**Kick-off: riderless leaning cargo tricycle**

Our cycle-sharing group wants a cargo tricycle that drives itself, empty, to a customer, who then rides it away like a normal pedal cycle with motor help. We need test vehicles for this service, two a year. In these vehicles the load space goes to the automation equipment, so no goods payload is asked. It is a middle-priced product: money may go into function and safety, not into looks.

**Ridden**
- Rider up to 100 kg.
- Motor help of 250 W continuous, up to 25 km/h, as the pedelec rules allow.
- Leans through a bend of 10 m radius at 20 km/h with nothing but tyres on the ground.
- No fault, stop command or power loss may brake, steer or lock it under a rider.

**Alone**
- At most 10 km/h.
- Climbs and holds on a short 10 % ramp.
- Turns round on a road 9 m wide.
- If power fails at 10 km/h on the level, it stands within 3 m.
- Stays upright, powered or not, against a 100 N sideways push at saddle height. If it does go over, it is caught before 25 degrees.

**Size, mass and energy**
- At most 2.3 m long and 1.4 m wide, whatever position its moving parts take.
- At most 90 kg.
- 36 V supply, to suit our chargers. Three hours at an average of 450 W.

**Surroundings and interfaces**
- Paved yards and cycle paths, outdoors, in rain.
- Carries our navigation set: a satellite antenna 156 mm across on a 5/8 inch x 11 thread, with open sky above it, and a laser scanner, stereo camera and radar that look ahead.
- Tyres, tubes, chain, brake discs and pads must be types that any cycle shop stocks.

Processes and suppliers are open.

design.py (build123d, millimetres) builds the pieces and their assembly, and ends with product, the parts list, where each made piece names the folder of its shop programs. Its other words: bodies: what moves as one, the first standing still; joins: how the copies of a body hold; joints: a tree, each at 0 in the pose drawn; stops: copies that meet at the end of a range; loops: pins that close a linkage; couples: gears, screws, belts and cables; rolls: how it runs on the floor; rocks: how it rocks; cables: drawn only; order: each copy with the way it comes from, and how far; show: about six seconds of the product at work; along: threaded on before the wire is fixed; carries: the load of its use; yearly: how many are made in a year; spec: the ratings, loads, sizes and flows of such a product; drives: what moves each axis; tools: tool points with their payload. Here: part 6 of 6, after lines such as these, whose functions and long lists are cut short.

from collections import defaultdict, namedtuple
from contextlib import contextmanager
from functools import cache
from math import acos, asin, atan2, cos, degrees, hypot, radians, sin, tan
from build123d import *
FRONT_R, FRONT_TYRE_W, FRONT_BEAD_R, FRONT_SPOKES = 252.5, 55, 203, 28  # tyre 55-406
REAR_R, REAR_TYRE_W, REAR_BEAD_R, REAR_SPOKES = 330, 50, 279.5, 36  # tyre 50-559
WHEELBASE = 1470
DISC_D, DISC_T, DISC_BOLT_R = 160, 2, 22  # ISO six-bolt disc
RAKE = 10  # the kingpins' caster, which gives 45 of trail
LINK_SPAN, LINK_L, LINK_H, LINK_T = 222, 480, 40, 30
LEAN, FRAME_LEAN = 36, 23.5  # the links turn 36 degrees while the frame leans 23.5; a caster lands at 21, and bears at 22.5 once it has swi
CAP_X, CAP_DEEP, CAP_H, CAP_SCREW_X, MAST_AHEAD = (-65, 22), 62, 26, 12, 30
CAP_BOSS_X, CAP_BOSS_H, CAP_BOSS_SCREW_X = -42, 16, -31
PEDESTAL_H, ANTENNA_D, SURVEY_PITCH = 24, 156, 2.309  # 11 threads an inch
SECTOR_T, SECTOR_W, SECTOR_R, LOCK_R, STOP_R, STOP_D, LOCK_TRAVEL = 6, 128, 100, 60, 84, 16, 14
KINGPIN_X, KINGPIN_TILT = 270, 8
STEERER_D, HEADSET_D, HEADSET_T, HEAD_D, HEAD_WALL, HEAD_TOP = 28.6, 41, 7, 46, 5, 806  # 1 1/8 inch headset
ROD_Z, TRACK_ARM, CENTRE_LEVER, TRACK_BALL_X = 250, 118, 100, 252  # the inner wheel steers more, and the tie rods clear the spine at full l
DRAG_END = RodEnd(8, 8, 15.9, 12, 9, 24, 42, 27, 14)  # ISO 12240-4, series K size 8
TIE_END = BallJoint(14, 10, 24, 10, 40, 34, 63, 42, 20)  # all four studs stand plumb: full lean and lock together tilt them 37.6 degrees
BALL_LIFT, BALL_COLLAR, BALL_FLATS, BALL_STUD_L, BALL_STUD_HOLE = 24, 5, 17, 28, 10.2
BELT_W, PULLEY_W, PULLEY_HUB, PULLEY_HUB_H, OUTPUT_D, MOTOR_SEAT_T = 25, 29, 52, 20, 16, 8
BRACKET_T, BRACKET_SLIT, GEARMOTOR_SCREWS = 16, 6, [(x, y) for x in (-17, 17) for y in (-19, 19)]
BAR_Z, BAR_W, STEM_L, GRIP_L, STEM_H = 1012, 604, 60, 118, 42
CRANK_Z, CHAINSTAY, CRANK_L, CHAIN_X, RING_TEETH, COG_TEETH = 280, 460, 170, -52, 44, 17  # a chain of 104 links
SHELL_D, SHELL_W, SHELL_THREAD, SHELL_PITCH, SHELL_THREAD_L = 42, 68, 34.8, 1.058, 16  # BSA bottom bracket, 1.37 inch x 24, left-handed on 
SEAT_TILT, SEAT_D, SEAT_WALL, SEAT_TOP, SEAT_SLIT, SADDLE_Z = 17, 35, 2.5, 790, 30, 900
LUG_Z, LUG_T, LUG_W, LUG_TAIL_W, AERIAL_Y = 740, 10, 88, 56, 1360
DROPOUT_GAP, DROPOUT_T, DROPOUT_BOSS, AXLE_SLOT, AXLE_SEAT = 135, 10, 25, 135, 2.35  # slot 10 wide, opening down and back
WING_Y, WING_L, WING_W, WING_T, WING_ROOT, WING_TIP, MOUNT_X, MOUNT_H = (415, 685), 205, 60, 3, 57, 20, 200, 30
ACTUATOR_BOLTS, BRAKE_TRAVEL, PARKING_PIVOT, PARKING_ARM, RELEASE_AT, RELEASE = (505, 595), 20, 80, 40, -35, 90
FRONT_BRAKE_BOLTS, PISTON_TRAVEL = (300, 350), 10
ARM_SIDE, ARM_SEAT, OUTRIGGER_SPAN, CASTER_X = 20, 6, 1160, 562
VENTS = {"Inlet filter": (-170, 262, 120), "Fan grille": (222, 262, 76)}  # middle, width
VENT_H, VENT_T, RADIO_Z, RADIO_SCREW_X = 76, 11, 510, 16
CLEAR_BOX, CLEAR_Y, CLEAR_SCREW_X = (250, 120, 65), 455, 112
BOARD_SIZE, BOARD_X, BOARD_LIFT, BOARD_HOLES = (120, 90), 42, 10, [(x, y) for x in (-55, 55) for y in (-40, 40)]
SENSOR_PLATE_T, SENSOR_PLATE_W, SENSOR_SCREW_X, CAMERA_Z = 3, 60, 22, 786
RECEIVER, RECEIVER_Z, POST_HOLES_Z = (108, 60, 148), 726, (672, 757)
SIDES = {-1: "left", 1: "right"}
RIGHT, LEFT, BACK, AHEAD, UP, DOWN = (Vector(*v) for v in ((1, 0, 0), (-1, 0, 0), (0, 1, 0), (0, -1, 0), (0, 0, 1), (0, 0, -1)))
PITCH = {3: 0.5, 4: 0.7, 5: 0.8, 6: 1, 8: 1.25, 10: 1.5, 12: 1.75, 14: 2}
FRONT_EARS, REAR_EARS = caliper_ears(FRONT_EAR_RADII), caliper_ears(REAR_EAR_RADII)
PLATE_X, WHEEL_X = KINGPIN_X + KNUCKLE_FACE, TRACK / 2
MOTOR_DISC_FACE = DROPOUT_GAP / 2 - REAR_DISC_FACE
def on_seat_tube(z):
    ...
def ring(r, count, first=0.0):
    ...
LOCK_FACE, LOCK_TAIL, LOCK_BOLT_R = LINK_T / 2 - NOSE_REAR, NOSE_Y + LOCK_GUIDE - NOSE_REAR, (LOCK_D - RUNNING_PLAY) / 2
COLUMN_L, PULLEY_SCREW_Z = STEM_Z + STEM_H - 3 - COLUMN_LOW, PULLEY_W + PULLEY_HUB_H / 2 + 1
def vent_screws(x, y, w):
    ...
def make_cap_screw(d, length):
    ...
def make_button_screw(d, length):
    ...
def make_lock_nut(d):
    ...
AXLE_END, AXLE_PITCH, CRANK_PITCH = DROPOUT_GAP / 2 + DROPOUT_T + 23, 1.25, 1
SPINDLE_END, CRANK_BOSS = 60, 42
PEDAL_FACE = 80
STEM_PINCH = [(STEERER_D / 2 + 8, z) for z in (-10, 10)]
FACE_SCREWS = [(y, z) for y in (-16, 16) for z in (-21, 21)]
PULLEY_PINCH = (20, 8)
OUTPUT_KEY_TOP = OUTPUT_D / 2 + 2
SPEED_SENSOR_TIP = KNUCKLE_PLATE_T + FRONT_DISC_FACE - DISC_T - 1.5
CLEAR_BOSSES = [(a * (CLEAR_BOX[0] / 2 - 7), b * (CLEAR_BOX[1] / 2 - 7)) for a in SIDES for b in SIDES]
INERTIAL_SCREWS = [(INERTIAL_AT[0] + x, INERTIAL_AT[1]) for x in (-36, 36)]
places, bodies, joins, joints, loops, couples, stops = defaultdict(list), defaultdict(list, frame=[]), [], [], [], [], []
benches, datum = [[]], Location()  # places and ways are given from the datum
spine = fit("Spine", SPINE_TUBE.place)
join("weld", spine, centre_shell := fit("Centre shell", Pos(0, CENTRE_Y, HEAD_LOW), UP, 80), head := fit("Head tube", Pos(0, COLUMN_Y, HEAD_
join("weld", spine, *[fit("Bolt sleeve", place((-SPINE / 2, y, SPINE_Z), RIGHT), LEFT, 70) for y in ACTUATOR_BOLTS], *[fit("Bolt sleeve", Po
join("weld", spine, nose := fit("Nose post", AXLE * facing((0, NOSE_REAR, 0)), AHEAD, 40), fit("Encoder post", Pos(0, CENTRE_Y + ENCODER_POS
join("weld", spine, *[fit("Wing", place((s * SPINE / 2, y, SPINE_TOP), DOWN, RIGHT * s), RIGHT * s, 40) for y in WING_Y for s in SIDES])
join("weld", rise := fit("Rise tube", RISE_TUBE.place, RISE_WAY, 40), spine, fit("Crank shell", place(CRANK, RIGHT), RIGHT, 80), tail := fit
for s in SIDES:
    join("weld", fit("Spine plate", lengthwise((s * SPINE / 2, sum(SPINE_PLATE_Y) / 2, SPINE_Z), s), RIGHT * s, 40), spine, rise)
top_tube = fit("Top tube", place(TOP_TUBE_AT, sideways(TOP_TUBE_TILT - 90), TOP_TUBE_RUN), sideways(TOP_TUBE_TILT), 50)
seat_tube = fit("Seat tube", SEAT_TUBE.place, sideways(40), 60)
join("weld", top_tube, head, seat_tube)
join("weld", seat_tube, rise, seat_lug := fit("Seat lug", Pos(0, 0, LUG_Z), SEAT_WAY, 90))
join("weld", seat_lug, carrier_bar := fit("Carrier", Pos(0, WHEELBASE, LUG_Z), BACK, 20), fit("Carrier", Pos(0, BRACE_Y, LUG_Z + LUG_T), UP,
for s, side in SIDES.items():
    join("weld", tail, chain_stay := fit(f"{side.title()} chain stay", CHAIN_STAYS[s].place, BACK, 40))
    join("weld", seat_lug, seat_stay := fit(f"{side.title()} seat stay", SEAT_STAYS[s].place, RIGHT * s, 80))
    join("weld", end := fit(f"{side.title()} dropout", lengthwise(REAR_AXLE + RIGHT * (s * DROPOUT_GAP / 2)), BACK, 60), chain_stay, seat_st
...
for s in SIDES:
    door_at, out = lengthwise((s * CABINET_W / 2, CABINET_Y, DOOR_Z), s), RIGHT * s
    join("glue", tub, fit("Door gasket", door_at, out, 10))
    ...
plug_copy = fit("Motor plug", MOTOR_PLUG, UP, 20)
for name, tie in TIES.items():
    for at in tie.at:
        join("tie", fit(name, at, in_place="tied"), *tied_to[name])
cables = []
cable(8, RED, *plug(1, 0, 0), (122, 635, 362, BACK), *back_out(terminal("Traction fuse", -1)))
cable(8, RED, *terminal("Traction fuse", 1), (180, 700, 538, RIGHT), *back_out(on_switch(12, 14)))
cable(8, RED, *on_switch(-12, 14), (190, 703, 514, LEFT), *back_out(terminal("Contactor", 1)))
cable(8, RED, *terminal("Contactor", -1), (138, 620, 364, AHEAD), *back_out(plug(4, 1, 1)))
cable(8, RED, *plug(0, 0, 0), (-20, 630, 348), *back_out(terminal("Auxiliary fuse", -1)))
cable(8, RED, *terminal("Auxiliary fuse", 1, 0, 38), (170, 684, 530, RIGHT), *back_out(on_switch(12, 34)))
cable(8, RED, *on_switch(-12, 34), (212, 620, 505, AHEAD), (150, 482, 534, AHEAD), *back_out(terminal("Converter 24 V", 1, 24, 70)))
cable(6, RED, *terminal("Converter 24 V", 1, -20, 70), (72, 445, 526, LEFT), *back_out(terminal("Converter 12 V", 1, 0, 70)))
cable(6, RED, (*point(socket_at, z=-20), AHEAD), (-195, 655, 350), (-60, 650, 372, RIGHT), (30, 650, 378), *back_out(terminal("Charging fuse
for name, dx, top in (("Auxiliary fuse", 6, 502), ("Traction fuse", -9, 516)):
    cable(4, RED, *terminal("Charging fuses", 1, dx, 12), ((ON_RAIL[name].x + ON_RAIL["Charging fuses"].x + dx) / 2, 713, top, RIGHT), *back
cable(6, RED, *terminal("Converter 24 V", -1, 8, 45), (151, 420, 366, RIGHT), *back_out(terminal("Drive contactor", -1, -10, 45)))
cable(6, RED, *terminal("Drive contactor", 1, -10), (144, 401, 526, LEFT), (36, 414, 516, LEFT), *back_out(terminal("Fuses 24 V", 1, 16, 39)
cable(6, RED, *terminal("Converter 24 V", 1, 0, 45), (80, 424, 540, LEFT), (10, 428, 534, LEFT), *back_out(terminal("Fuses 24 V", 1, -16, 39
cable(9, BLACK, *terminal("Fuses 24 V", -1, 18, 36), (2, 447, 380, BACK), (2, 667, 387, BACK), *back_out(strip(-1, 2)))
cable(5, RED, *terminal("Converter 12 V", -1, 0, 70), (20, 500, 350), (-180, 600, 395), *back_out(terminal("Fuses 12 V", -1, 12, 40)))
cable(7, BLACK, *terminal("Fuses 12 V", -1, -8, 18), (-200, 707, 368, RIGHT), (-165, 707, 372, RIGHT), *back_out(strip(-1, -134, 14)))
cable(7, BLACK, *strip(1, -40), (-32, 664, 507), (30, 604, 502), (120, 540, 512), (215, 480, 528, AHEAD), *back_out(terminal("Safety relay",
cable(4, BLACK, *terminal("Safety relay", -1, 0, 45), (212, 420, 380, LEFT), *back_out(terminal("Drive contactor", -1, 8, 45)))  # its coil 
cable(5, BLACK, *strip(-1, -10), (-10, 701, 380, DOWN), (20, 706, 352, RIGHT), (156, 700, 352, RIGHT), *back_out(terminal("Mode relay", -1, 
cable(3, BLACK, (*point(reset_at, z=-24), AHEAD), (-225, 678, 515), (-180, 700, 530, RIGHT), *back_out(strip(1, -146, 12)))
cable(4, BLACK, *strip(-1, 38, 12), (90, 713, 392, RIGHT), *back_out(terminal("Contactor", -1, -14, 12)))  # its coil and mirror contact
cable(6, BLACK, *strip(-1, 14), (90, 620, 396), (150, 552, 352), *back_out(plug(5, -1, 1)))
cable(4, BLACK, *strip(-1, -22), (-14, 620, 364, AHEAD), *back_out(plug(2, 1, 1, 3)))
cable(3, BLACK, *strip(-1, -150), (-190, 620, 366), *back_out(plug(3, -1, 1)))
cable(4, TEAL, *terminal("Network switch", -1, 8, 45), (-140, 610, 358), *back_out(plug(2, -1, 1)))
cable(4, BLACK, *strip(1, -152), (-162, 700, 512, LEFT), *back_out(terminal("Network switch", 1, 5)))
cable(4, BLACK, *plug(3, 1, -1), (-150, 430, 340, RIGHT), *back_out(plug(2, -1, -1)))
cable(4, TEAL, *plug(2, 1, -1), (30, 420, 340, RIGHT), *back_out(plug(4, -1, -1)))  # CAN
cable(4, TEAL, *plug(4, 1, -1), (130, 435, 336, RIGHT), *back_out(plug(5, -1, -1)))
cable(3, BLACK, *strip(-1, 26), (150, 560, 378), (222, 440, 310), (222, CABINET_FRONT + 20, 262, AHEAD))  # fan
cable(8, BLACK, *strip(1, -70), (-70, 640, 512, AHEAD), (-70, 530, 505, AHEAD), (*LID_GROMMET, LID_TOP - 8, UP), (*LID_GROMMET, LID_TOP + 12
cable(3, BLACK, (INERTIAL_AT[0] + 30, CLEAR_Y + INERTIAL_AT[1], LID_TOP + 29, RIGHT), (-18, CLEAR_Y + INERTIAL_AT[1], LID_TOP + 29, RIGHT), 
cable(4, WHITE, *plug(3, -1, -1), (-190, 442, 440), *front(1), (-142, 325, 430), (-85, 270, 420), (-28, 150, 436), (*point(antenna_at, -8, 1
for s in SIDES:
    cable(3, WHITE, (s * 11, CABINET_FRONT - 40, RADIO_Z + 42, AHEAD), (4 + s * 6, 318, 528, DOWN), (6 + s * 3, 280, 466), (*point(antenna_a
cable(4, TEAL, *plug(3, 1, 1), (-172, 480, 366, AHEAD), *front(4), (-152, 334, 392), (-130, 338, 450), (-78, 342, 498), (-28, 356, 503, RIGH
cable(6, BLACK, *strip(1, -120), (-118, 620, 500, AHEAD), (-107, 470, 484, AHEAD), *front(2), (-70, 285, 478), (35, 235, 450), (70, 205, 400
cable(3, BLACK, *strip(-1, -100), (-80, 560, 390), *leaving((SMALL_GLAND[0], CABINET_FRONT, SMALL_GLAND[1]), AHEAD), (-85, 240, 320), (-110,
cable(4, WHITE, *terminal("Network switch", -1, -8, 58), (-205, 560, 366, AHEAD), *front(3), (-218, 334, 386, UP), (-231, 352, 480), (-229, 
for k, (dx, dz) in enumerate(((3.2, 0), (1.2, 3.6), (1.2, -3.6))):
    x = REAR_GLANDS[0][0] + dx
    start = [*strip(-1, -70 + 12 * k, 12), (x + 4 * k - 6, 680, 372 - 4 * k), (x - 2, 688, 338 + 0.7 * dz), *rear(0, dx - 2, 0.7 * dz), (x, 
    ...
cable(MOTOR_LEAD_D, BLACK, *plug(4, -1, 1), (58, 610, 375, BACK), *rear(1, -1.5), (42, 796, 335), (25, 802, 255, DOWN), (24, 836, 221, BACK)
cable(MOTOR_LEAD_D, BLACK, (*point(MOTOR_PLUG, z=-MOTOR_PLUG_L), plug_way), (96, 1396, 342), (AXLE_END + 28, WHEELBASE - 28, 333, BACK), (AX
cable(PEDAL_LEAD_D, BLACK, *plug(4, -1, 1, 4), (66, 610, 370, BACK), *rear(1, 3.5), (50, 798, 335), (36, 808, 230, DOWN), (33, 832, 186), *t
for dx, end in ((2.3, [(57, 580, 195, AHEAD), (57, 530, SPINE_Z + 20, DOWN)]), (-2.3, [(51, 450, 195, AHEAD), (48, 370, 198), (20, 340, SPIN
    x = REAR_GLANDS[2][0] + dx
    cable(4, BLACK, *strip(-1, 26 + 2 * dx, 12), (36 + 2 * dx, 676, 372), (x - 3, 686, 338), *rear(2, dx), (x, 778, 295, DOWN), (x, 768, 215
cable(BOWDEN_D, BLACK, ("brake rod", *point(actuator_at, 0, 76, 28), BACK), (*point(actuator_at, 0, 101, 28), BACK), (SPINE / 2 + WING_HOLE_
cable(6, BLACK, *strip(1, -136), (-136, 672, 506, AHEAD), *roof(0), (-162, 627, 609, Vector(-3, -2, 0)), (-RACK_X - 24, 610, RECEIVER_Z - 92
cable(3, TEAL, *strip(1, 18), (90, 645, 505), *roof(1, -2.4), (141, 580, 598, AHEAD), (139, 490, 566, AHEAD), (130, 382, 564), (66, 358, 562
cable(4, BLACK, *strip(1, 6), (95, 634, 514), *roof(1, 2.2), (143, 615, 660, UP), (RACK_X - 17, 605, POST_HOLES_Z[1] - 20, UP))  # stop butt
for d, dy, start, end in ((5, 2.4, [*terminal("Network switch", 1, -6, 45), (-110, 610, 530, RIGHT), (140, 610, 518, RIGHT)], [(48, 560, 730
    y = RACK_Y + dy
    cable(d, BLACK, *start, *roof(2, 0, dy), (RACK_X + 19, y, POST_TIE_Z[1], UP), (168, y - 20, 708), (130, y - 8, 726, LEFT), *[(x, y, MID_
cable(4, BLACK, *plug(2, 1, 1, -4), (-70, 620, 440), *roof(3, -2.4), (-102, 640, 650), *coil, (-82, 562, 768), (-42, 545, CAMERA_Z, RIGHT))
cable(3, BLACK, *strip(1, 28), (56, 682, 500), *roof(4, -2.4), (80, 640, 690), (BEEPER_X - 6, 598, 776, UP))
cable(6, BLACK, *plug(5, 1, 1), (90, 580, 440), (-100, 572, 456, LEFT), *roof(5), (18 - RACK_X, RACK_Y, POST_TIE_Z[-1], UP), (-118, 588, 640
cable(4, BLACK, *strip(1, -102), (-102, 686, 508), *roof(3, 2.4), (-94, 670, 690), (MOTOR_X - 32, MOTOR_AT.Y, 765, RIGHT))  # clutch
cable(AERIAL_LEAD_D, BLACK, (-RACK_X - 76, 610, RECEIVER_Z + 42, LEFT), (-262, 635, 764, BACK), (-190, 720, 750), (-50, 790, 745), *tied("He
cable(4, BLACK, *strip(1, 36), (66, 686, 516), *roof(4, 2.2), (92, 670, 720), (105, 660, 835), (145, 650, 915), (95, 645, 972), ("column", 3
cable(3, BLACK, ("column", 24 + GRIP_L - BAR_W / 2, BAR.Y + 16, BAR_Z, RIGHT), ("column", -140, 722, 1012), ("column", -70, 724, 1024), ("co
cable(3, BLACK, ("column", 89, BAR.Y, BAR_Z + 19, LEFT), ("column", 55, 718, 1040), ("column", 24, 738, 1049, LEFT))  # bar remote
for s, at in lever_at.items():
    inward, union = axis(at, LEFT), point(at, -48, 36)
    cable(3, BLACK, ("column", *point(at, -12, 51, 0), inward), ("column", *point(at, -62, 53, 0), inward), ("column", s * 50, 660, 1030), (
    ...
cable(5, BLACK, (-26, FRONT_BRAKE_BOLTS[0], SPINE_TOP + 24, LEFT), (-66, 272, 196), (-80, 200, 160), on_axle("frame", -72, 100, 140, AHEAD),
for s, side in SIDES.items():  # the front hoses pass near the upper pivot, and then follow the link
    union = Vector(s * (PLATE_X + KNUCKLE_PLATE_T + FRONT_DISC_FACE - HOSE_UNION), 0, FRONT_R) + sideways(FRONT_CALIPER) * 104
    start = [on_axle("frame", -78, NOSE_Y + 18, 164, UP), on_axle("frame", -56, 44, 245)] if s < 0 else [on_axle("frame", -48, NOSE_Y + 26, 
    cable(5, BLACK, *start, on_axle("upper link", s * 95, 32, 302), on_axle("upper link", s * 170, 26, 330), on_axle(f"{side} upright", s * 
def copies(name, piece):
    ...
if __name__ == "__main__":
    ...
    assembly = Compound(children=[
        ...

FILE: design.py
        *copies("Button screw M5x10", make_button_screw(5, 10)),  # Button screw M5x10
        *copies("Button screw M5x12", make_button_screw(5, 12)),  # Button screw M5x12
        *copies("Button screw M5x16", make_button_screw(5, 16)),  # Button screw M5x16
        *copies("Button screw M5x30", make_button_screw(5, 30)),  # Button screw M5x30
        *copies("Button screw M5x35", make_button_screw(5, 35)),  # Button screw M5x35
        *copies("Button screw M6x12", make_button_screw(6, 12)),  # Button screw M6x12
        *copies("Button screw M6x16", make_button_screw(6, 16)),  # Button screw M6x16
        *copies("Button screw M6x20", make_button_screw(6, 20)),  # Button screw M6x20
        *copies("Button screw M6x30", make_button_screw(6, 30)),  # Button screw M6x30
        *copies("Button screw M8x12", make_button_screw(8, 12)),  # Button screw M8x12
        *copies("Button screw M8x16", make_button_screw(8, 16)),  # Button screw M8x16
        *copies("Button screw M8x20", make_button_screw(8, 20)),  # Button screw M8x20
        *copies("Button screw M8x25", make_button_screw(8, 25)),  # Button screw M8x25
        *copies("Button screw M8x35", make_button_screw(8, 35)),  # Button screw M8x35
        *copies("Cap screw M3x8", make_cap_screw(3, 8)),  # Cap screw M3x8
        *copies("Cap screw M4x12", make_cap_screw(4, 12)),  # Cap screw M4x12
        *copies("Cap screw M5x12", make_cap_screw(5, 12)),  # Cap screw M5x12
        *copies("Cap screw M5x16", make_cap_screw(5, 16)),  # Cap screw M5x16
        *copies("Cap screw M5x20", make_cap_screw(5, 20)),  # Cap screw M5x20
        *copies("Cap screw M5x30", make_cap_screw(5, 30)),  # Cap screw M5x30
        *copies("Cap screw M6x20", make_cap_screw(6, 20)),  # Cap screw M6x20
        *copies("Cap screw M6x30", make_cap_screw(6, 30)),  # Cap screw M6x30
        *copies("Cap screw M6x70", make_cap_screw(6, 70)),  # Cap screw M6x70
        *copies("Cap screw M8x20", make_cap_screw(8, 20)),  # Cap screw M8x20
        *copies("Cap screw M8x30", make_cap_screw(8, 30)),  # Cap screw M8x30
        *copies("Cap screw M8x70", make_cap_screw(8, 70)),  # Cap screw M8x70
        *copies("Cap screw M8x160", make_cap_screw(8, 160)),  # Cap screw M8x160
        *copies("Lock nut M5", make_lock_nut(5)),  # Lock nut M5
        *copies("Lock nut M8", make_lock_nut(8)),  # Lock nut M8
        *copies("Lock nut M10", make_lock_nut(10)),  # Lock nut M10
    ])


def thread(male, d, start, end, pitch=None, left=False):
    return {"male": male, "d": d, "pitch": pitch or PITCH[d], "from": list(start), "to": list(end), **({"left": True} if left else {})}


def tapped(d, z0, z1, spots=((0, 0),), pitch=None):
    return [thread(False, d, (x, y, z0), (x, y, z1), pitch) for x, y in spots]


def stud(d, z0, z1, pitch=None):
    return [thread(True, d, (0, 0, z0), (0, 0, z1), pitch)]


def unit(what, finish, material, grams, threads=None, **words):
    return {"bought": what, "finish": finish, "material": material, "grams": grams, **({"threads": threads} if threads else {}), **words}


def made(material, finish, *names):
    return {name: {"folder": name.lower().replace(" ", "_"), "material": material, "finish": finish} for name in names}


def frame_lean(link, steer):
    """How far the frame leans over level ground when the links turn so far; steering lifts one hub and lowers the other."""
    rise = LINK_SPAN * sin(radians(link)) * cos(radians(RAKE)) + (WHEEL_X - KINGPIN_X) * sin(radians(RAKE)) * sin(radians(steer)) * CENTRE_LEVER / TRACK_ARM
    return degrees(atan2(rise, WHEEL_X - LINK_SPAN * (1 - cos(radians(link)))))


def driving(wheel, seconds, steer=0, lean=0, braked=False, ridden=False):
    crank = max(0, wheel - 400) * COG_TEETH / RING_TEETH  # the pedals rest while it drives alone, and then keep pace with the wheel
    brakes = {"brake": BRAKE_TRAVEL * braked, "front brake": PISTON_TRAVEL * braked, "release": RELEASE * ridden}
    return {"move": {"rear wheel": wheel, "steer": steer, "lock": LOCK_TRAVEL * ridden, "lean": lean, "rock": -frame_lean(lean, steer), "crank": crank, **brakes}, "seconds": seconds}


HEADSET = "sealed angular-contact headset bearing 41 x 7, 45 degrees, with split centring ring 28.6"
ROD_END, TIE_ROD_END = "rod end ISO 12240-4 series K, 8, male M8", "high-angle ball joint, 40 degrees each way, hardened 24 ball with M10 stud, sealed, male M14"
HUB_MOTOR = "hub motor 36 V 250 W, brushless, with planetary gearbox 5:1 and Hall sensors"
GEARMOTOR = "gearmotor 24 V 80 W with planetary gearbox 30:1, electromagnetic clutch and output bearings for 1000 N"
LOCK_ACTUATOR = "linear actuator 24 V 30 W, 500 N, self-locking, CAN, with two-pole end switch and hand knob"
ACTUATOR = "spring-applied brake actuator 24 V 10 W, 120 N, whose holding magnet drops it within 0.1 s, with end switch and latching hand release, whose lever has two positive-opening contacts"
FRONT_BRAKE = "electric master cylinder 24 V 60 W, 600 N, spring return, CAN, with pressure sensor and stop input"
BATTERY = "lithium-ion battery 36 V 20 Ah with protection board and thermistor"
PARKING_BRAKE, LEVER = "mechanical disc brake caliper, IS 2000 rear", "hydraulic brake lever with cut-off switch and clip"
FREEWHEEL, CARTRIDGE, PEDAL = "freewheel 17 teeth, 1.37 inch x 24", "bottom bracket cartridge BSA 68 x 120", "platform pedal 9/16 inch"
SADDLE, STEM, CASTER = "saddle on a 30.9 seat post", "stem 28.6 x 60", "swivel caster 80, M10 stem, 150 kg"
TENSIONER, MAIN_SWITCH_UNIT = "single-speed chain tensioner with roller", "battery main switch 48 V DC 32 A, two poles, with key"
SCANNER, STOP_BUTTON, AERIAL = "laser scanner 8 W, power over Ethernet", "emergency stop button in its case, 24 V", "whip aerial 433 MHz on a mast"

pieces = {
    **made("aluminium 6061-T6", "#1c2480 paint", "Spine", "Spine plate", "Rise tube", "Tail cap", "Head tube", "Centre shell", "Crank shell", "Seat tube", "Top tube", "Left chain stay", "Right chain stay", "Left seat stay", "Right seat stay", "Seat lug", "Left dropout", "Right dropout", "Encoder post", "Nose post", "Bolt sleeve", "Carrier", "Carrier strut"),
    **made("aluminium 5052-H32", "#1c2480 paint", "Wing"),
    **made("aluminium 6061-T6", "aluminium", "Upper link", "Lower link", "Left upright", "Right upright", "Cheek", "Post cap", "Antenna pedestal", "Front hub", "Hub sleeve", "Centre lever", "Outrigger arm", "Outrigger stay", "Outrigger brace"),
    **made("aluminium 6061-T6", "#8fa3b8 paint", "Knuckle"),
    **made("aluminium 6061-T6", "#161616 paint", "Front post", "Drag arm", "Motor bracket", "Drag link", "Tie rod"),
    **made("stainless steel 304", "stainless steel", "Stop sleeve", "Thrust washer", "Hub washer", "Centre shaft"),
    **made("alloy steel 42CrMo4", "zinc steel", "Kingpin", "Lean journal", "Upright journal", "Lock bolt", "Stub axle"),
    **made("structural steel S355", "zinc steel", "Lock sector", "Left knuckle plate", "Right knuckle plate", "Torque plate", "Column"),
    **made("structural steel S355", "#161616 paint", "Guard stay"),
    **made("steel DC01", "#7f8b93 paint", "Cabinet shell", "Front panel", "Rear panel", "Cabinet band", "Lid"),
    **made("aluminium 5052-H32", "aluminium", "Mounting plate", "Sensor plate"),
    **made("aluminium 6063-T6", "aluminium", "Rack post", "Top bar", "Mid bar", "Foot rail"),
    **made("PA12", "#a9a29c plastic", "Encoder housing", "Encoder lid"),
    **made("PA12", "black plastic", "Belt cover"),
    **made("aluminium 5052-H32", "#161616 paint", "Cover floor"),
    **made("aluminium 5052-H32", "#7f8b93 paint", "Side door"),
    **made("foam", "black rubber", "Lid gasket", "Door gasket"),
    **made("rubber EPDM", "black rubber", "Encoder gasket"),
    **made("FR4", "green", "Encoder board", "Controller board"),
    "Hub bearing outer ring": {"bought": "BEARING 6002"},
    "Hub bearing inner ring": {"bought": "BEARING 6002"},
    "Cross pin": unit("slotted spring pin ISO 8752 6 x 40", "blackened steel", "spring steel", 6),
    "Knuckle pin": unit("slotted spring pin ISO 8752 6 x 12", "blackened steel", "spring steel", 2),
    "Encoder magnet": unit("neodymium magnet 8 x 3, magnetised across", "chrome", "steel", 1),
    "Washer M5": {"bought": "ISO7089 M5"},
    "Washer M8": {"bought": "ISO7089 M8"},
    "Lever key": unit("parallel key DIN 6885 A 8 x 7 x 32", "steel", "steel", 13),
    "Top cap": unit("headset top cap 1 1/8 inch", "#161616 paint", "aluminium", 11),
    "Star nut": unit("headset star nut M6 for a 24 bore", "zinc steel", "spring steel", 9, tapped(6, 0, -12)),
    "Crank bolt": unit("crank bolt M8 x 1 x 18", "blackened steel", "steel", 15, stud(8, 0, -18, CRANK_PITCH)),
    "Axle nut": {"bought": "ISO10511 M12x1.25"},
    "Jam nut": {"bought": "ISO4035 M8"},
    "Tie rod nut": {"bought": "ISO4035 M14"},
    "Clinch nut": {"bought": "CLINCH M5"},
    "Set screw": {"bought": "ISO4026 M5x6"},
    "Gland M16": {"bought": "GLAND M16", "finish": "black plastic"},
    "Gland M12": {"bought": "GLAND M12", "finish": "black plastic"},
    "Gland plug": unit("blanking plug 10 for an M16 gland", "white plastic", "PA6", 2),
    "Cable tie": unit("cable tie 4 wide", "black plastic", "PA6", 1),
    "Head tube tie": unit("weatherproof cable tie 4.8 x 200", "black plastic", "PA6", 1),
    "Top tube tie": unit("weatherproof cable tie 4.8 x 160", "black plastic", "PA6", 1),
    "Lug tie": unit("weatherproof cable tie 4.8 x 190", "black plastic", "PA6", 1),
    "Strut tie": unit("weatherproof cable tie 4.8 x 100", "black plastic", "PA6", 1),
    "Rise tube tie": unit("weatherproof cable tie 4.8 x 300", "black plastic", "PA6", 2),
    "Chain stay tie": unit("weatherproof cable tie 4.8 x 120", "black plastic", "PA6", 1),
    "Plug tie": unit("weatherproof cable tie 4.8 x 140", "black plastic", "PA6", 1),
    "Tie mount": unit("self-adhesive tie mount 19 x 19 with its cable tie", "white plastic", "PA6", 2),
    "Board screw": {"bought": "TAPPING 2.2x6.5"},
    "Lid screw": {"bought": "TAPPING 2.9x9.5"},
    "Gland nut M16": unit("gland lock nut M16 x 1.5", "black plastic", "PA6", 2, tapped(16, 0, 5, pitch=1.5)),
    "Gland nut M12": unit("gland lock nut M12 x 1.5", "black plastic", "PA6", 1, tapped(12, 0, 5, pitch=1.5)),
    "Centre pin": unit("shoulder screw ISO 7379 12 x 70", "steel", "steel", 85, stud(10, -70, -86)),
    "Upright pin": unit("shoulder screw ISO 7379 12 x 50", "blackened steel", "steel", 68, stud(10, -50, -66)),
    "Headset outer ring": unit(HEADSET, "steel", "steel", 16),
    "Headset inner ring": unit(HEADSET, "steel", "steel", 14),
    "Kingpin bush": unit("flanged bronze bush 12 x 16 x 14", "bronze", "phosphor bronze", 13),
    "Lean bush": unit("flanged bronze bush 20 x 25 x 16", "bronze", "phosphor bronze", 30),
    "Lock bush": unit("bronze bush 16 x 20 x 30", "bronze", "phosphor bronze", 30),
    "Lid spacer": unit("spacer ring 5.3 x 8 x 2", "zinc steel", "steel", 0.4),
    "Tensioner arm": unit(TENSIONER, "#161616 paint", "aluminium", 35, tapped(6, 0, 6)),
    "Tensioner roller": unit(TENSIONER, "black plastic", "acetal (POM)", 12),
    "Main switch": unit(MAIN_SWITCH_UNIT, "black plastic", "PC V0", 120, stud(22, 0, 12, 1.5)),
    "Switch key": unit(MAIN_SWITCH_UNIT, "#c0281e plastic", "PA6", 6),
    "Switch nut": unit("lock nut M22 x 1.5", "black plastic", "PA6", 3, tapped(22, 0, 6, pitch=1.5)),
    "Charge socket": unit("four-pole charging socket 42 V 7 A, M16, with cap", "black plastic", "PA6", 22, stud(16, 0, -10, 1.5)),
    "Motor plug": unit("sealed nine-pin inline motor connector 25 A, keyed, both halves", "black plastic", "PA6", 22),
    "Reset button": unit("sealed push button 24 V, M16", "#2c4f9e plastic", "PC", 14, stud(16, 0, -10, 1.5)),
    "Rod end": unit(ROD_END, "zinc steel", "steel", 26, [thread(True, DRAG_END.thread, (DRAG_END.length, 0, 0), (DRAG_END.head / 2 + 2, 0, 0))]),
    "Rod end ball": unit(ROD_END, "chrome", "steel", 10),
    "Tie rod end": unit(TIE_ROD_END, "zinc steel", "steel", 135, [thread(True, TIE_END.thread, (TIE_END.length, 0, 0), (TIE_END.head / 2 + 2, 0, 0))]),
    "Tie rod end ball": unit(TIE_ROD_END, "chrome", "steel", 88, stud(TIE_END.stud, -BALL_LIFT - BALL_STUD_L, -BALL_LIFT)),
    "Left-handed rod end": unit(TIE_ROD_END + " left-handed", "zinc steel", "steel", 135, [thread(True, TIE_END.thread, (TIE_END.length, 0, 0), (TIE_END.head / 2 + 2, 0, 0), left=True)]),
    "Left-handed rod end ball": unit(TIE_ROD_END + " left-handed", "chrome", "steel", 88, stud(TIE_END.stud, -BALL_LIFT - BALL_STUD_L, -BALL_LIFT)),
    "Left-handed nut": unit("thin nut ISO 4035 M14, left-handed", "zinc steel", "steel", 13, [thread(False, TIE_END.thread, (0, 0, 0), (0, 0, 7), left=True)]),
    "Rubber mount": unit("rubber mount 30 x 30, M8 stud and M8 thread", "black rubber", "rubber NR", 45, stud(8, 0, -16) + tapped(8, MOUNT_H, MOUNT_H - 12)),
    "Stop buffer": unit("hard rubber sleeve 12 x 16 x 7.5", "black rubber", "rubber NBR", 1),
    "Slot nut": unit("slot nut M5 for slot 6", "zinc steel", "steel", 3, tapped(5, 8.2, 4.2)),
    "Corner bracket": unit("corner bracket 28 x 28 for profile 20", "aluminium", "aluminium", 11),
    "Lid grommet": unit("cable grommet 18 x 24", "black rubber", "rubber EPDM", 3),
    "Wing grommet": unit("cable grommet 12 x 16", "black rubber", "rubber EPDM", 2),
    "Column plug": unit("ribbed tube plug 28.6", "black plastic", "LDPE", 2),
    "Front rim": unit("double-walled hooked rim 406 x 25, 28 holes, with rim tape", "aluminium", "aluminium", 430),
    "Rear rim": unit("double-walled hooked rim 559 x 25, 36 holes, with rim tape", "aluminium", "aluminium", 590),
    "Front tyre": unit("tyre 55-406 with inner tube", "black rubber", "rubber NR", 750),
    "Rear tyre": unit("tyre 50-559 with inner tube", "black rubber", "rubber NR", 930),
    "Valve": unit("valve stem of the inner tube", "brass", "brass", 5, stud(6, 0, 24, 0.8)),
    "Valve nut": unit("knurled valve nut", "brass", "brass", 1, tapped(6, 0, 2.5, pitch=0.8)),
    "Front outer spoke": unit("stainless spoke 2 mm with nipple", "stainless steel", "stainless steel 304", 5, flexible=True),
    "Front inner spoke": unit("stainless spoke 2 mm with nipple", "stainless steel", "stainless steel 304", 5, flexible=True),
    "Disc side outer spoke": unit("stainless spoke 2 mm with nipple", "stainless steel", "stainless steel 304", 5, flexible=True),
    "Disc side inner spoke": unit("stainless spoke 2 mm with nipple", "stainless steel", "stainless steel 304", 5, flexible=True),
    "Rear outer spoke": unit("stainless spoke 2 mm with nipple", "stainless steel", "stainless steel 304", 7, flexible=True),
    "Rear inner spoke": unit("stainless spoke 2 mm with nipple", "stainless steel", "stainless steel 304", 7, flexible=True),
    "Brake disc": unit("brake disc 160, six-bolt", "stainless steel", "stainless steel 420", 190),
    "Caliper": unit("hydraulic disc brake caliper, IS 2000 rear", "aluminium", "aluminium", 150, tapped(6, 0, 6, REAR_EARS)),
    "Left front caliper": unit("hydraulic disc brake caliper, IS 2000 front", "aluminium", "aluminium", 150, tapped(6, 0, 6, FRONT_EARS)),
    "Right front caliper": unit("hydraulic disc brake caliper, IS 2000 front, mirrored for tricycles", "aluminium", "aluminium", 150, tapped(6, 0, 6, [(-x, y) for x, y in FRONT_EARS])),
    "Parking caliper": unit(PARKING_BRAKE, "#161616 paint", "aluminium", 170, tapped(6, 0, 6, REAR_EARS)),
    "Parking arm": unit(PARKING_BRAKE, "#161616 paint", "aluminium", 20),
    "Mudguard": unit("mudguard for a 20-inch wheel, 63 wide", "#1b1b26 plastic", "PC", 90),
    "Hub motor shell": unit(HUB_MOTOR, "#161616 paint", "aluminium", 950, tapped(5, MOTOR_DISC_FACE, MOTOR_DISC_FACE - 11, ring(DISC_BOLT_R, 6)) + stud(SHELL_THREAD, -60, -46, SHELL_PITCH)),
    "Hub motor axle": unit(HUB_MOTOR, "steel", "steel", 480, stud(12, AXLE_END, DROPOUT_GAP / 2, AXLE_PITCH) + stud(12, -AXLE_END, -DROPOUT_GAP / 2, AXLE_PITCH)),
    "Hub motor stator": unit(HUB_MOTOR, "copper", "steel", 850),
    "Hub motor rotor": unit(HUB_MOTOR, "steel", "steel", 560),
    "Hub motor bearing": unit(HUB_MOTOR, "steel", "steel", 40),
    "Freewheel body": unit(FREEWHEEL, "blackened steel", "steel", 100, tapped(SHELL_THREAD, 6, -8, pitch=SHELL_PITCH)),
    "Freewheel cog": unit(FREEWHEEL, "blackened steel", "steel", 80),
    "Chain": unit("roller chain 1/2 x 3/32 inch, 104 links", "blackened steel", "steel", 290),
    "Crank bearing": unit(CARTRIDGE, "steel", "steel", 130, [thread(True, SHELL_THREAD, (0, 0, SHELL_W / 2 - 13), (0, 0, SHELL_W / 2), SHELL_PITCH, left=True)]),
    "Spindle": unit(CARTRIDGE, "steel", "steel", 150, tapped(8, SPINDLE_END, SPINDLE_END - 20, pitch=CRANK_PITCH) + tapped(8, -SPINDLE_END, 20 - SPINDLE_END, pitch=CRANK_PITCH)),
    "Crank cup": unit("bottom bracket cup BSA with pedal sensor, 5 V", "black plastic", "aluminium", 35, stud(SHELL_THREAD, -13, 0, SHELL_PITCH)),
    "Plain crank": unit("crank arm 170", "#161616 paint", "aluminium", 220, tapped(14.29, PEDAL_FACE, 66, [(CRANK_L, 0)], 1.27)),
    "Ring crank": unit("crank arm 170 with a 44-tooth ring and chain guard", "#161616 paint", "aluminium", 470, tapped(14.29, PEDAL_FACE, 66, [(CRANK_L, 0)], 1.27)),
    "Pedal axle": unit(PEDAL, "steel", "steel", 75, stud(14.29, -12, 0, 1.27)),
    "Pedal": unit(PEDAL, "black plastic", "PA6-GF30", 105),
    "Saddle": unit(SADDLE, "#2b292d plastic", "PP", 420),
    "Seat post": unit(SADDLE, "#161616 paint", "aluminium", 260),
    "Seat clamp": unit("seat clamp 35", "#161616 paint", "aluminium", 22, [thread(False, 5, (26, -2, 7), (26, -10, 7))]),
    "Stem": unit(STEM, "#161616 paint", "aluminium", 130, [thread(False, 5, (x, -1.5, z), (x, -11, z)) for x, z in STEM_PINCH] + [thread(False, 5, (1 - STEM_L, y, z), (14 - STEM_L, y, z)) for y, z in FACE_SCREWS]),
    "Face plate": unit("face plate for a 31.8 stem", "#161616 paint", "aluminium", 25),
    "Stem riser": unit("headset spacer sleeve 1 1/8 inch", "#161616 paint", "aluminium", 210),
    "Handlebar": unit("flat handlebar 31.8 x 600", "#2a272c paint", "aluminium", 260),
    "Grip": unit("handlebar grip 22.2 x 118", "black rubber", "rubber", 55),
    "Lever body": unit(LEVER, "#161616 paint", "aluminium", 85),
    "Lever blade": unit(LEVER, "#161616 paint", "aluminium", 30),
    "Bell": unit("bicycle bell with clip", "chrome", "steel", 35),
    "Twist shifter": unit("twist selector for the assist level, with clip", "black plastic", "PA6", 50),
    "Bar remote": unit("handlebar remote with clip", "black plastic", "ABS", 40),
    "Display": unit("cycle display 12 V, CAN, with clip", "black plastic", "ABS", 90),
    "Brake splitter": unit("hydraulic brake splitter block", "#161616 paint", "aluminium", 130),
    "Caster top": unit(CASTER, "zinc steel", "steel", 90, stud(10, 20, 0)),
    "Caster fork": unit(CASTER, "zinc steel", "steel", 170),
    "Caster wheel": unit(CASTER, "white plastic", "PA6", 110),
    "Column pulley": unit("timing pulley 5MGT-25, 72 teeth, clamp hub bored 28.6", "#161616 paint", "aluminium", 780, [thread(False, 6, (PULLEY_PINCH[0], -1, PULLEY_SCREW_Z), (PULLEY_PINCH[0], -16, PULLEY_SCREW_Z)), thread(False, 5, (-PULLEY_HUB / 2, 0, PULLEY_SCREW_Z), (-STEERER_D / 2, 0, PULLEY_SCREW_Z))]),
    "Motor pulley": unit("timing pulley 5MGT-25, 24 teeth, bored 16 with keyway", "#161616 paint", "aluminium", 65, [thread(False, 5, (0, -17, PULLEY_W / 2), (0, -OUTPUT_KEY_TOP - 0.3, PULLEY_W / 2))]),
    "Belt": unit("timing belt 450-5MGT-25", "black rubber", "rubber CR", 45),
    "Steering gearbox": unit(GEARMOTOR, "#55565a paint", "steel", 1000, tapped(5, 0, -12, GEARMOTOR_SCREWS)),
    "Gearbox output": unit(GEARMOTOR, "steel", "steel", 620),
    "Steering stator": unit(GEARMOTOR, "#8a8580 paint", "steel", 520),
    "Steering rotor": unit(GEARMOTOR, "steel", "steel", 170),
    "Lock actuator": unit(LOCK_ACTUATOR, "#6d7278 paint", "aluminium", 640),
    "Lock rod": unit(LOCK_ACTUATOR, "steel", "steel", 65, stud(8, LOCK_TAIL, LOCK_TAIL - 12)),
    "Front brake actuator": unit(FRONT_BRAKE, "#161616 paint", "aluminium", 620, tapped(6, 0, 13, [(0, y - sum(FRONT_BRAKE_BOLTS) / 2) for y in FRONT_BRAKE_BOLTS])),
    "Brake piston": unit(FRONT_BRAKE, "steel", "steel", 35),
    "Brake actuator": unit(ACTUATOR, "#161616 paint", "aluminium", 950, tapped(6, 0, 13, [(0, y - sum(ACTUATOR_BOLTS) / 2) for y in ACTUATOR_BOLTS])),
    "Actuator rod": unit(ACTUATOR, "steel", "steel", 90),
    "Release lever": unit(ACTUATOR, "#c0281e paint", "aluminium", 18),
    "Battery case": unit(BATTERY, "black plastic", "ABS V0", 620),
    "Cell block": unit(BATTERY, "#2f7d5a plastic", "steel", 2900),
    "Battery board": unit(BATTERY, "#101010 plastic", "FR4", 45),
    "Computer": unit("fanless navigation computer 12 V 35 W", "#3a3d42 paint", "aluminium", 1700),
    "Satellite receiver": unit("RTK satellite receiver 12 V 3 W", "#b8302a paint", "aluminium", 220),
    "Traction controller": unit("brushless motor controller 36 V 20 A, CAN", "aluminium", "aluminium", 380),
    "Steering driver": unit("servo driver 24 V 10 A, CAN", "#2c4f9e paint", "aluminium", 210),
    "DIN rail": unit("DIN rail TS 35 x 7.5, 490 long", "zinc steel", "steel", 165),
    "Short DIN rail": unit("DIN rail TS 35 x 7.5, 330 long", "zinc steel", "steel", 110),
    "Converter 24 V": unit("DIN rail converter 36 V to 24 V 480 W, clip-on", "aluminium", "aluminium", 1050),
    "Converter 12 V": unit("DIN rail converter 36 V to 12 V 120 W, clip-on", "aluminium", "aluminium", 480),
    "Network switch": unit("DIN rail Ethernet switch 12 V 3 W, with 30 W of power over Ethernet, clip-on", "#2c4f9e paint", "aluminium", 300),
    "Terminal block": unit("DIN rail terminal strip 24 A, 38 poles with four clamps each, clip-on", "grey plastic", "PC V0", 380),
    "Auxiliary fuse": unit("DIN rail fuse holder with a 20 A DC fuse, clip-on", "white plastic", "PC V0", 60),
    "Traction fuse": unit("DIN rail fuse holder with a 25 A DC fuse, clip-on", "white plastic", "PC V0", 60),
    "Contactor": unit("DIN rail DC contactor 40 A, two poles and a mirror contact, coil 24 V 4 W, clip-on", "grey plastic", "PC V0", 380),
    "Charging fuses": unit("DIN rail holder with two 6.3 A DC fuses and blocking diodes, clip-on", "white plastic", "PC V0", 110),
    "Safety relay": unit("DIN rail safety relay 24 V 3 W with monitored manual reset, instant and delayed contacts 3 A DC inductive, clip-on", "#e0b81c plastic", "PC V0", 330),
    "Drive contactor": unit("DIN rail DC contactor 25 A with precharge resistor and mirror contact, coil 24 V 3 W, clip-on", "grey plastic", "PC V0", 260),
    "Mode relay": unit("DIN rail relay with force-guided contacts 6 A DC, coil 24 V 1 W, clip-on", "grey plastic", "PC V0", 90),
    "Fuses 24 V": unit("DIN rail block of nine fuse terminals with fast DC fuses 0.5 to 10 A, clip-on", "grey plastic", "PC V0", 150),
    "Fuses 12 V": unit("DIN rail block of seven fuse terminals with fast DC fuses 1 to 4 A, clip-on", "grey plastic", "PC V0", 120),
    "Inlet filter": unit("louvred inlet filter 120 x 76", "black plastic", "ABS", 50, tapped(4, 0, 10, vent_screws(0, 0, VENTS["Inlet filter"][2]))),
    "Fan grille": unit("filter fan 24 V 2 W, 76 x 76", "black plastic", "ABS", 70, tapped(4, 0, 10, vent_screws(0, 0, VENTS["Fan grille"][2]))),
    "Correction radio": unit("correction data radio 12 V 2 W", "#23282d paint", "aluminium", 130, tapped(4, 0, 10, [(s * RADIO_SCREW_X, 0) for s in SIDES])),
    "Antenna": unit("survey satellite antenna with two radio elements, 5/8 inch x 11", "white plastic", "ASA", 450, tapped(15.88, 0, 18, pitch=SURVEY_PITCH)),
    "Headlamp": unit("cycle headlamp 12 V 3 W with reflector", "#3a3c3e plastic", "PC", 75),
    "Speed sensor": unit("Hall gear-tooth sensor M8, 5 V", "steel", "steel", 14, stud(8, SPEED_SENSOR_TIP, 0)),
    "Clear box": unit("clear polycarbonate enclosure 250 x 120 x 65", "clear", "PC", 260, tapped(4, CLEAR_BOX[2] - 3, CLEAR_BOX[2] - 16, CLEAR_BOSSES) + tapped(3, BOARD_LIFT, 2.5, [(BOARD_X + x, y) for x, y in BOARD_HOLES] + INERTIAL_SCREWS)),
    "Clear cover": unit("cover of the clear enclosure", "clear", "PC", 105),
    "Inertial unit": unit("inertial measuring unit 5 V 1 W, CAN", "#4a4038 paint", "aluminium", 120),
    "Laser scanner": unit(SCANNER, "#12302c plastic", "aluminium", 380, tapped(5, 0, 10, [(s * SENSOR_SCREW_X, 0) for s in SIDES])),
    "Scanner cap": unit(SCANNER, "aluminium", "aluminium", 210),
    "Camera": unit("stereo depth camera, USB 5 V 2 W", "#2c3530 paint", "aluminium", 75, tapped(3, 0, 6, [(s * 22.5, 0) for s in SIDES])),
    "Radar": unit("radar sensor 12 V 4 W, CAN", "#d4d6de plastic", "PC", 190, tapped(5, 0, 10, [(s * SENSOR_SCREW_X, 0) for s in SIDES])),
    "Stop receiver": unit("radio emergency stop receiver 24 V 3 W with safety relay", "#d9611e plastic", "PA6-GF30", 720, tapped(5, 0, 12, [(0, z - RECEIVER_Z) for z in POST_HOLES_Z])),
    "Modem": unit("mobile data modem 5 W, power over Ethernet", "#20262c plastic", "ABS", 130, tapped(5, 0, 12, [(-14, 0), (14, 0)])),
    "Beeper": unit("warning beeper 24 V 1 W", "#23263a plastic", "ABS", 50, tapped(5, 0, 12)),
    "Stop button case": unit(STOP_BUTTON, "#2e2c34 plastic", "PC", 80, tapped(5, 0, 12)),
    "Stop mushroom": unit(STOP_BUTTON, "#c0281e plastic", "PC", 20),
    "Aerial mast": unit(AERIAL, "#161616 paint", "aluminium", 110, stud(10, -LUG_T, 0)),
    "Aerial coil": unit(AERIAL, "#b9c23a plastic", "ABS", 12),
    "Aerial whip": unit(AERIAL, "stainless steel", "stainless steel 304", 16),
    "Button screw M4x8": {"bought": "ISO7380 M4x8"},
    "Button screw M4x10": {"bought": "ISO7380 M4x10"},
    "Button screw M4x12": {"bought": "ISO7380 M4x12"},
    "Button screw M5x8": {"bought": "ISO7380 M5x8"},
    "Button screw M5x10": {"bought": "ISO7380 M5x10"},
    "Button screw M5x12": {"bought": "ISO7380 M5x12"},
    "Button screw M5x16": {"bought": "ISO7380 M5x16"},
    "Button screw M5x30": {"bought": "ISO7380 M5x30"},
    "Button screw M5x35": {"bought": "ISO7380 M5x35"},
    "Button screw M6x12": {"bought": "ISO7380 M6x12"},
    "Button screw M6x16": {"bought": "ISO7380 M6x16"},
    "Button screw M6x20": {"bought": "ISO7380 M6x20"},
    "Button screw M6x30": {"bought": "ISO7380 M6x30"},
    "Button screw M8x12": {"bought": "ISO7380 M8x12"},
    "Button screw M8x16": {"bought": "ISO7380 M8x16"},
    "Button screw M8x20": {"bought": "ISO7380 M8x20"},
    "Button screw M8x25": {"bought": "ISO7380 M8x25"},
    "Button screw M8x35": {"bought": "ISO7380 M8x35"},
    "Cap screw M3x8": {"bought": "ISO4762 M3x8"},
    "Cap screw M4x12": {"bought": "ISO4762 M4x12"},
    "Cap screw M5x12": {"bought": "ISO4762 M5x12"},
    "Cap screw M5x16": {"bought": "ISO4762 M5x16"},
    "Cap screw M5x20": {"bought": "ISO4762 M5x20"},
    "Cap screw M5x30": {"bought": "ISO4762 M5x30"},
    "Cap screw M6x20": {"bought": "ISO4762 M6x20"},
    "Cap screw M6x30": {"bought": "ISO4762 M6x30"},
    "Cap screw M6x70": {"bought": "ISO4762 M6x70"},
    "Cap screw M8x20": {"bought": "ISO4762 M8x20"},
    "Cap screw M8x30": {"bought": "ISO4762 M8x30"},
    "Cap screw M8x70": {"bought": "ISO4762 M8x70"},
    "Cap screw M8x160": {"bought": "ISO4762 M8x160"},
    "Lock nut M5": {"bought": "ISO7040 M5"},
    "Lock nut M8": {"bought": "ISO7040 M8"},
    "Lock nut M10": {"bought": "ISO7040 M10"},
}
pieces["Crank shell"]["threads"] = [thread(False, SHELL_THREAD, (0, 0, s * SHELL_W / 2), (0, 0, s * (SHELL_W / 2 - SHELL_THREAD_L)), SHELL_PITCH, left=s < 0) for s in SIDES]
pieces["Antenna pedestal"]["threads"] = stud(10, -16, -3) + stud(15.88, PEDESTAL_H + 4, PEDESTAL_H + 16, SURVEY_PITCH)
pieces["Post cap"]["threads"] = tapped(10, CAP_H + CAP_BOSS_H, CAP_H + CAP_BOSS_H - 19, [(0, -MAST_AHEAD)])

product = {
    "name": "Riderless leaning cargo tricycle",
    "yearly": 2,
    "pieces": pieces,
    "bodies": dict(bodies),
    "joins": joins,
    "joints": joints,
    "stops": stops,
    "loops": loops,
    "couples": couples,
    "rolls": {"along": list(AHEAD), "wheels": wheels, "driven_by": "rear wheel"},
    "drives": [
        {"joint": "rear wheel", "by": [stator, rotor], "rated": 12, "peak": 40, "speed": 1200},
        {"joint": "steer", "by": [steering_stator, steering_rotor], "rated": 15, "peak": 30, "speed": 60},
        {"joint": "lock", "by": [lock_actuator, lock_rod], "rated": 500, "peak": 500, "speed": 15},
        {"joint": "front brake", "by": front_brake, "rated": 600, "peak": 600, "speed": 50},
        {"joint": "brake", "by": [actuator, actuator_rod], "rated": 120, "peak": 120, "speed": 67},  # 45 N m, just under the empty rear tyre's grip; a spring pulls, and the motor only releases
    ],
    "cables": cables,
    "order": benches[0],
    "carries": [{"on": [saddle], "newtons": 1000}],
    "rocks": {"axis": list(BACK), "centre": [0, 0, FRONT_TYRE_W / 2], "range": [-FRAME_LEAN, FRAME_LEAN]},
    "tools": [{"on": saddle, "at": list(on_seat_tube(SADDLE_Z)), "payload_kg": 100}],  # the rider
    "show": [
        driving(180, 1, steer=24),
        driving(360, 1.4, steer=-24),
        driving(400, 0.6, braked=True),
        driving(400, 1, ridden=True),
        driving(540, 0.8, steer=-10, lean=18, ridden=True),
        driving(720, 1.2, steer=10, lean=-18, ridden=True),
        driving(800, 0.6, ridden=True),
    ],
    "spec": {"grams": 74000, "volts": 36, "watts": 450, "run_hours": 3, "size": [OUTRIGGER_SPAN + 8, FRONT_R + WHEELBASE + REAR_R, 1270]},
}
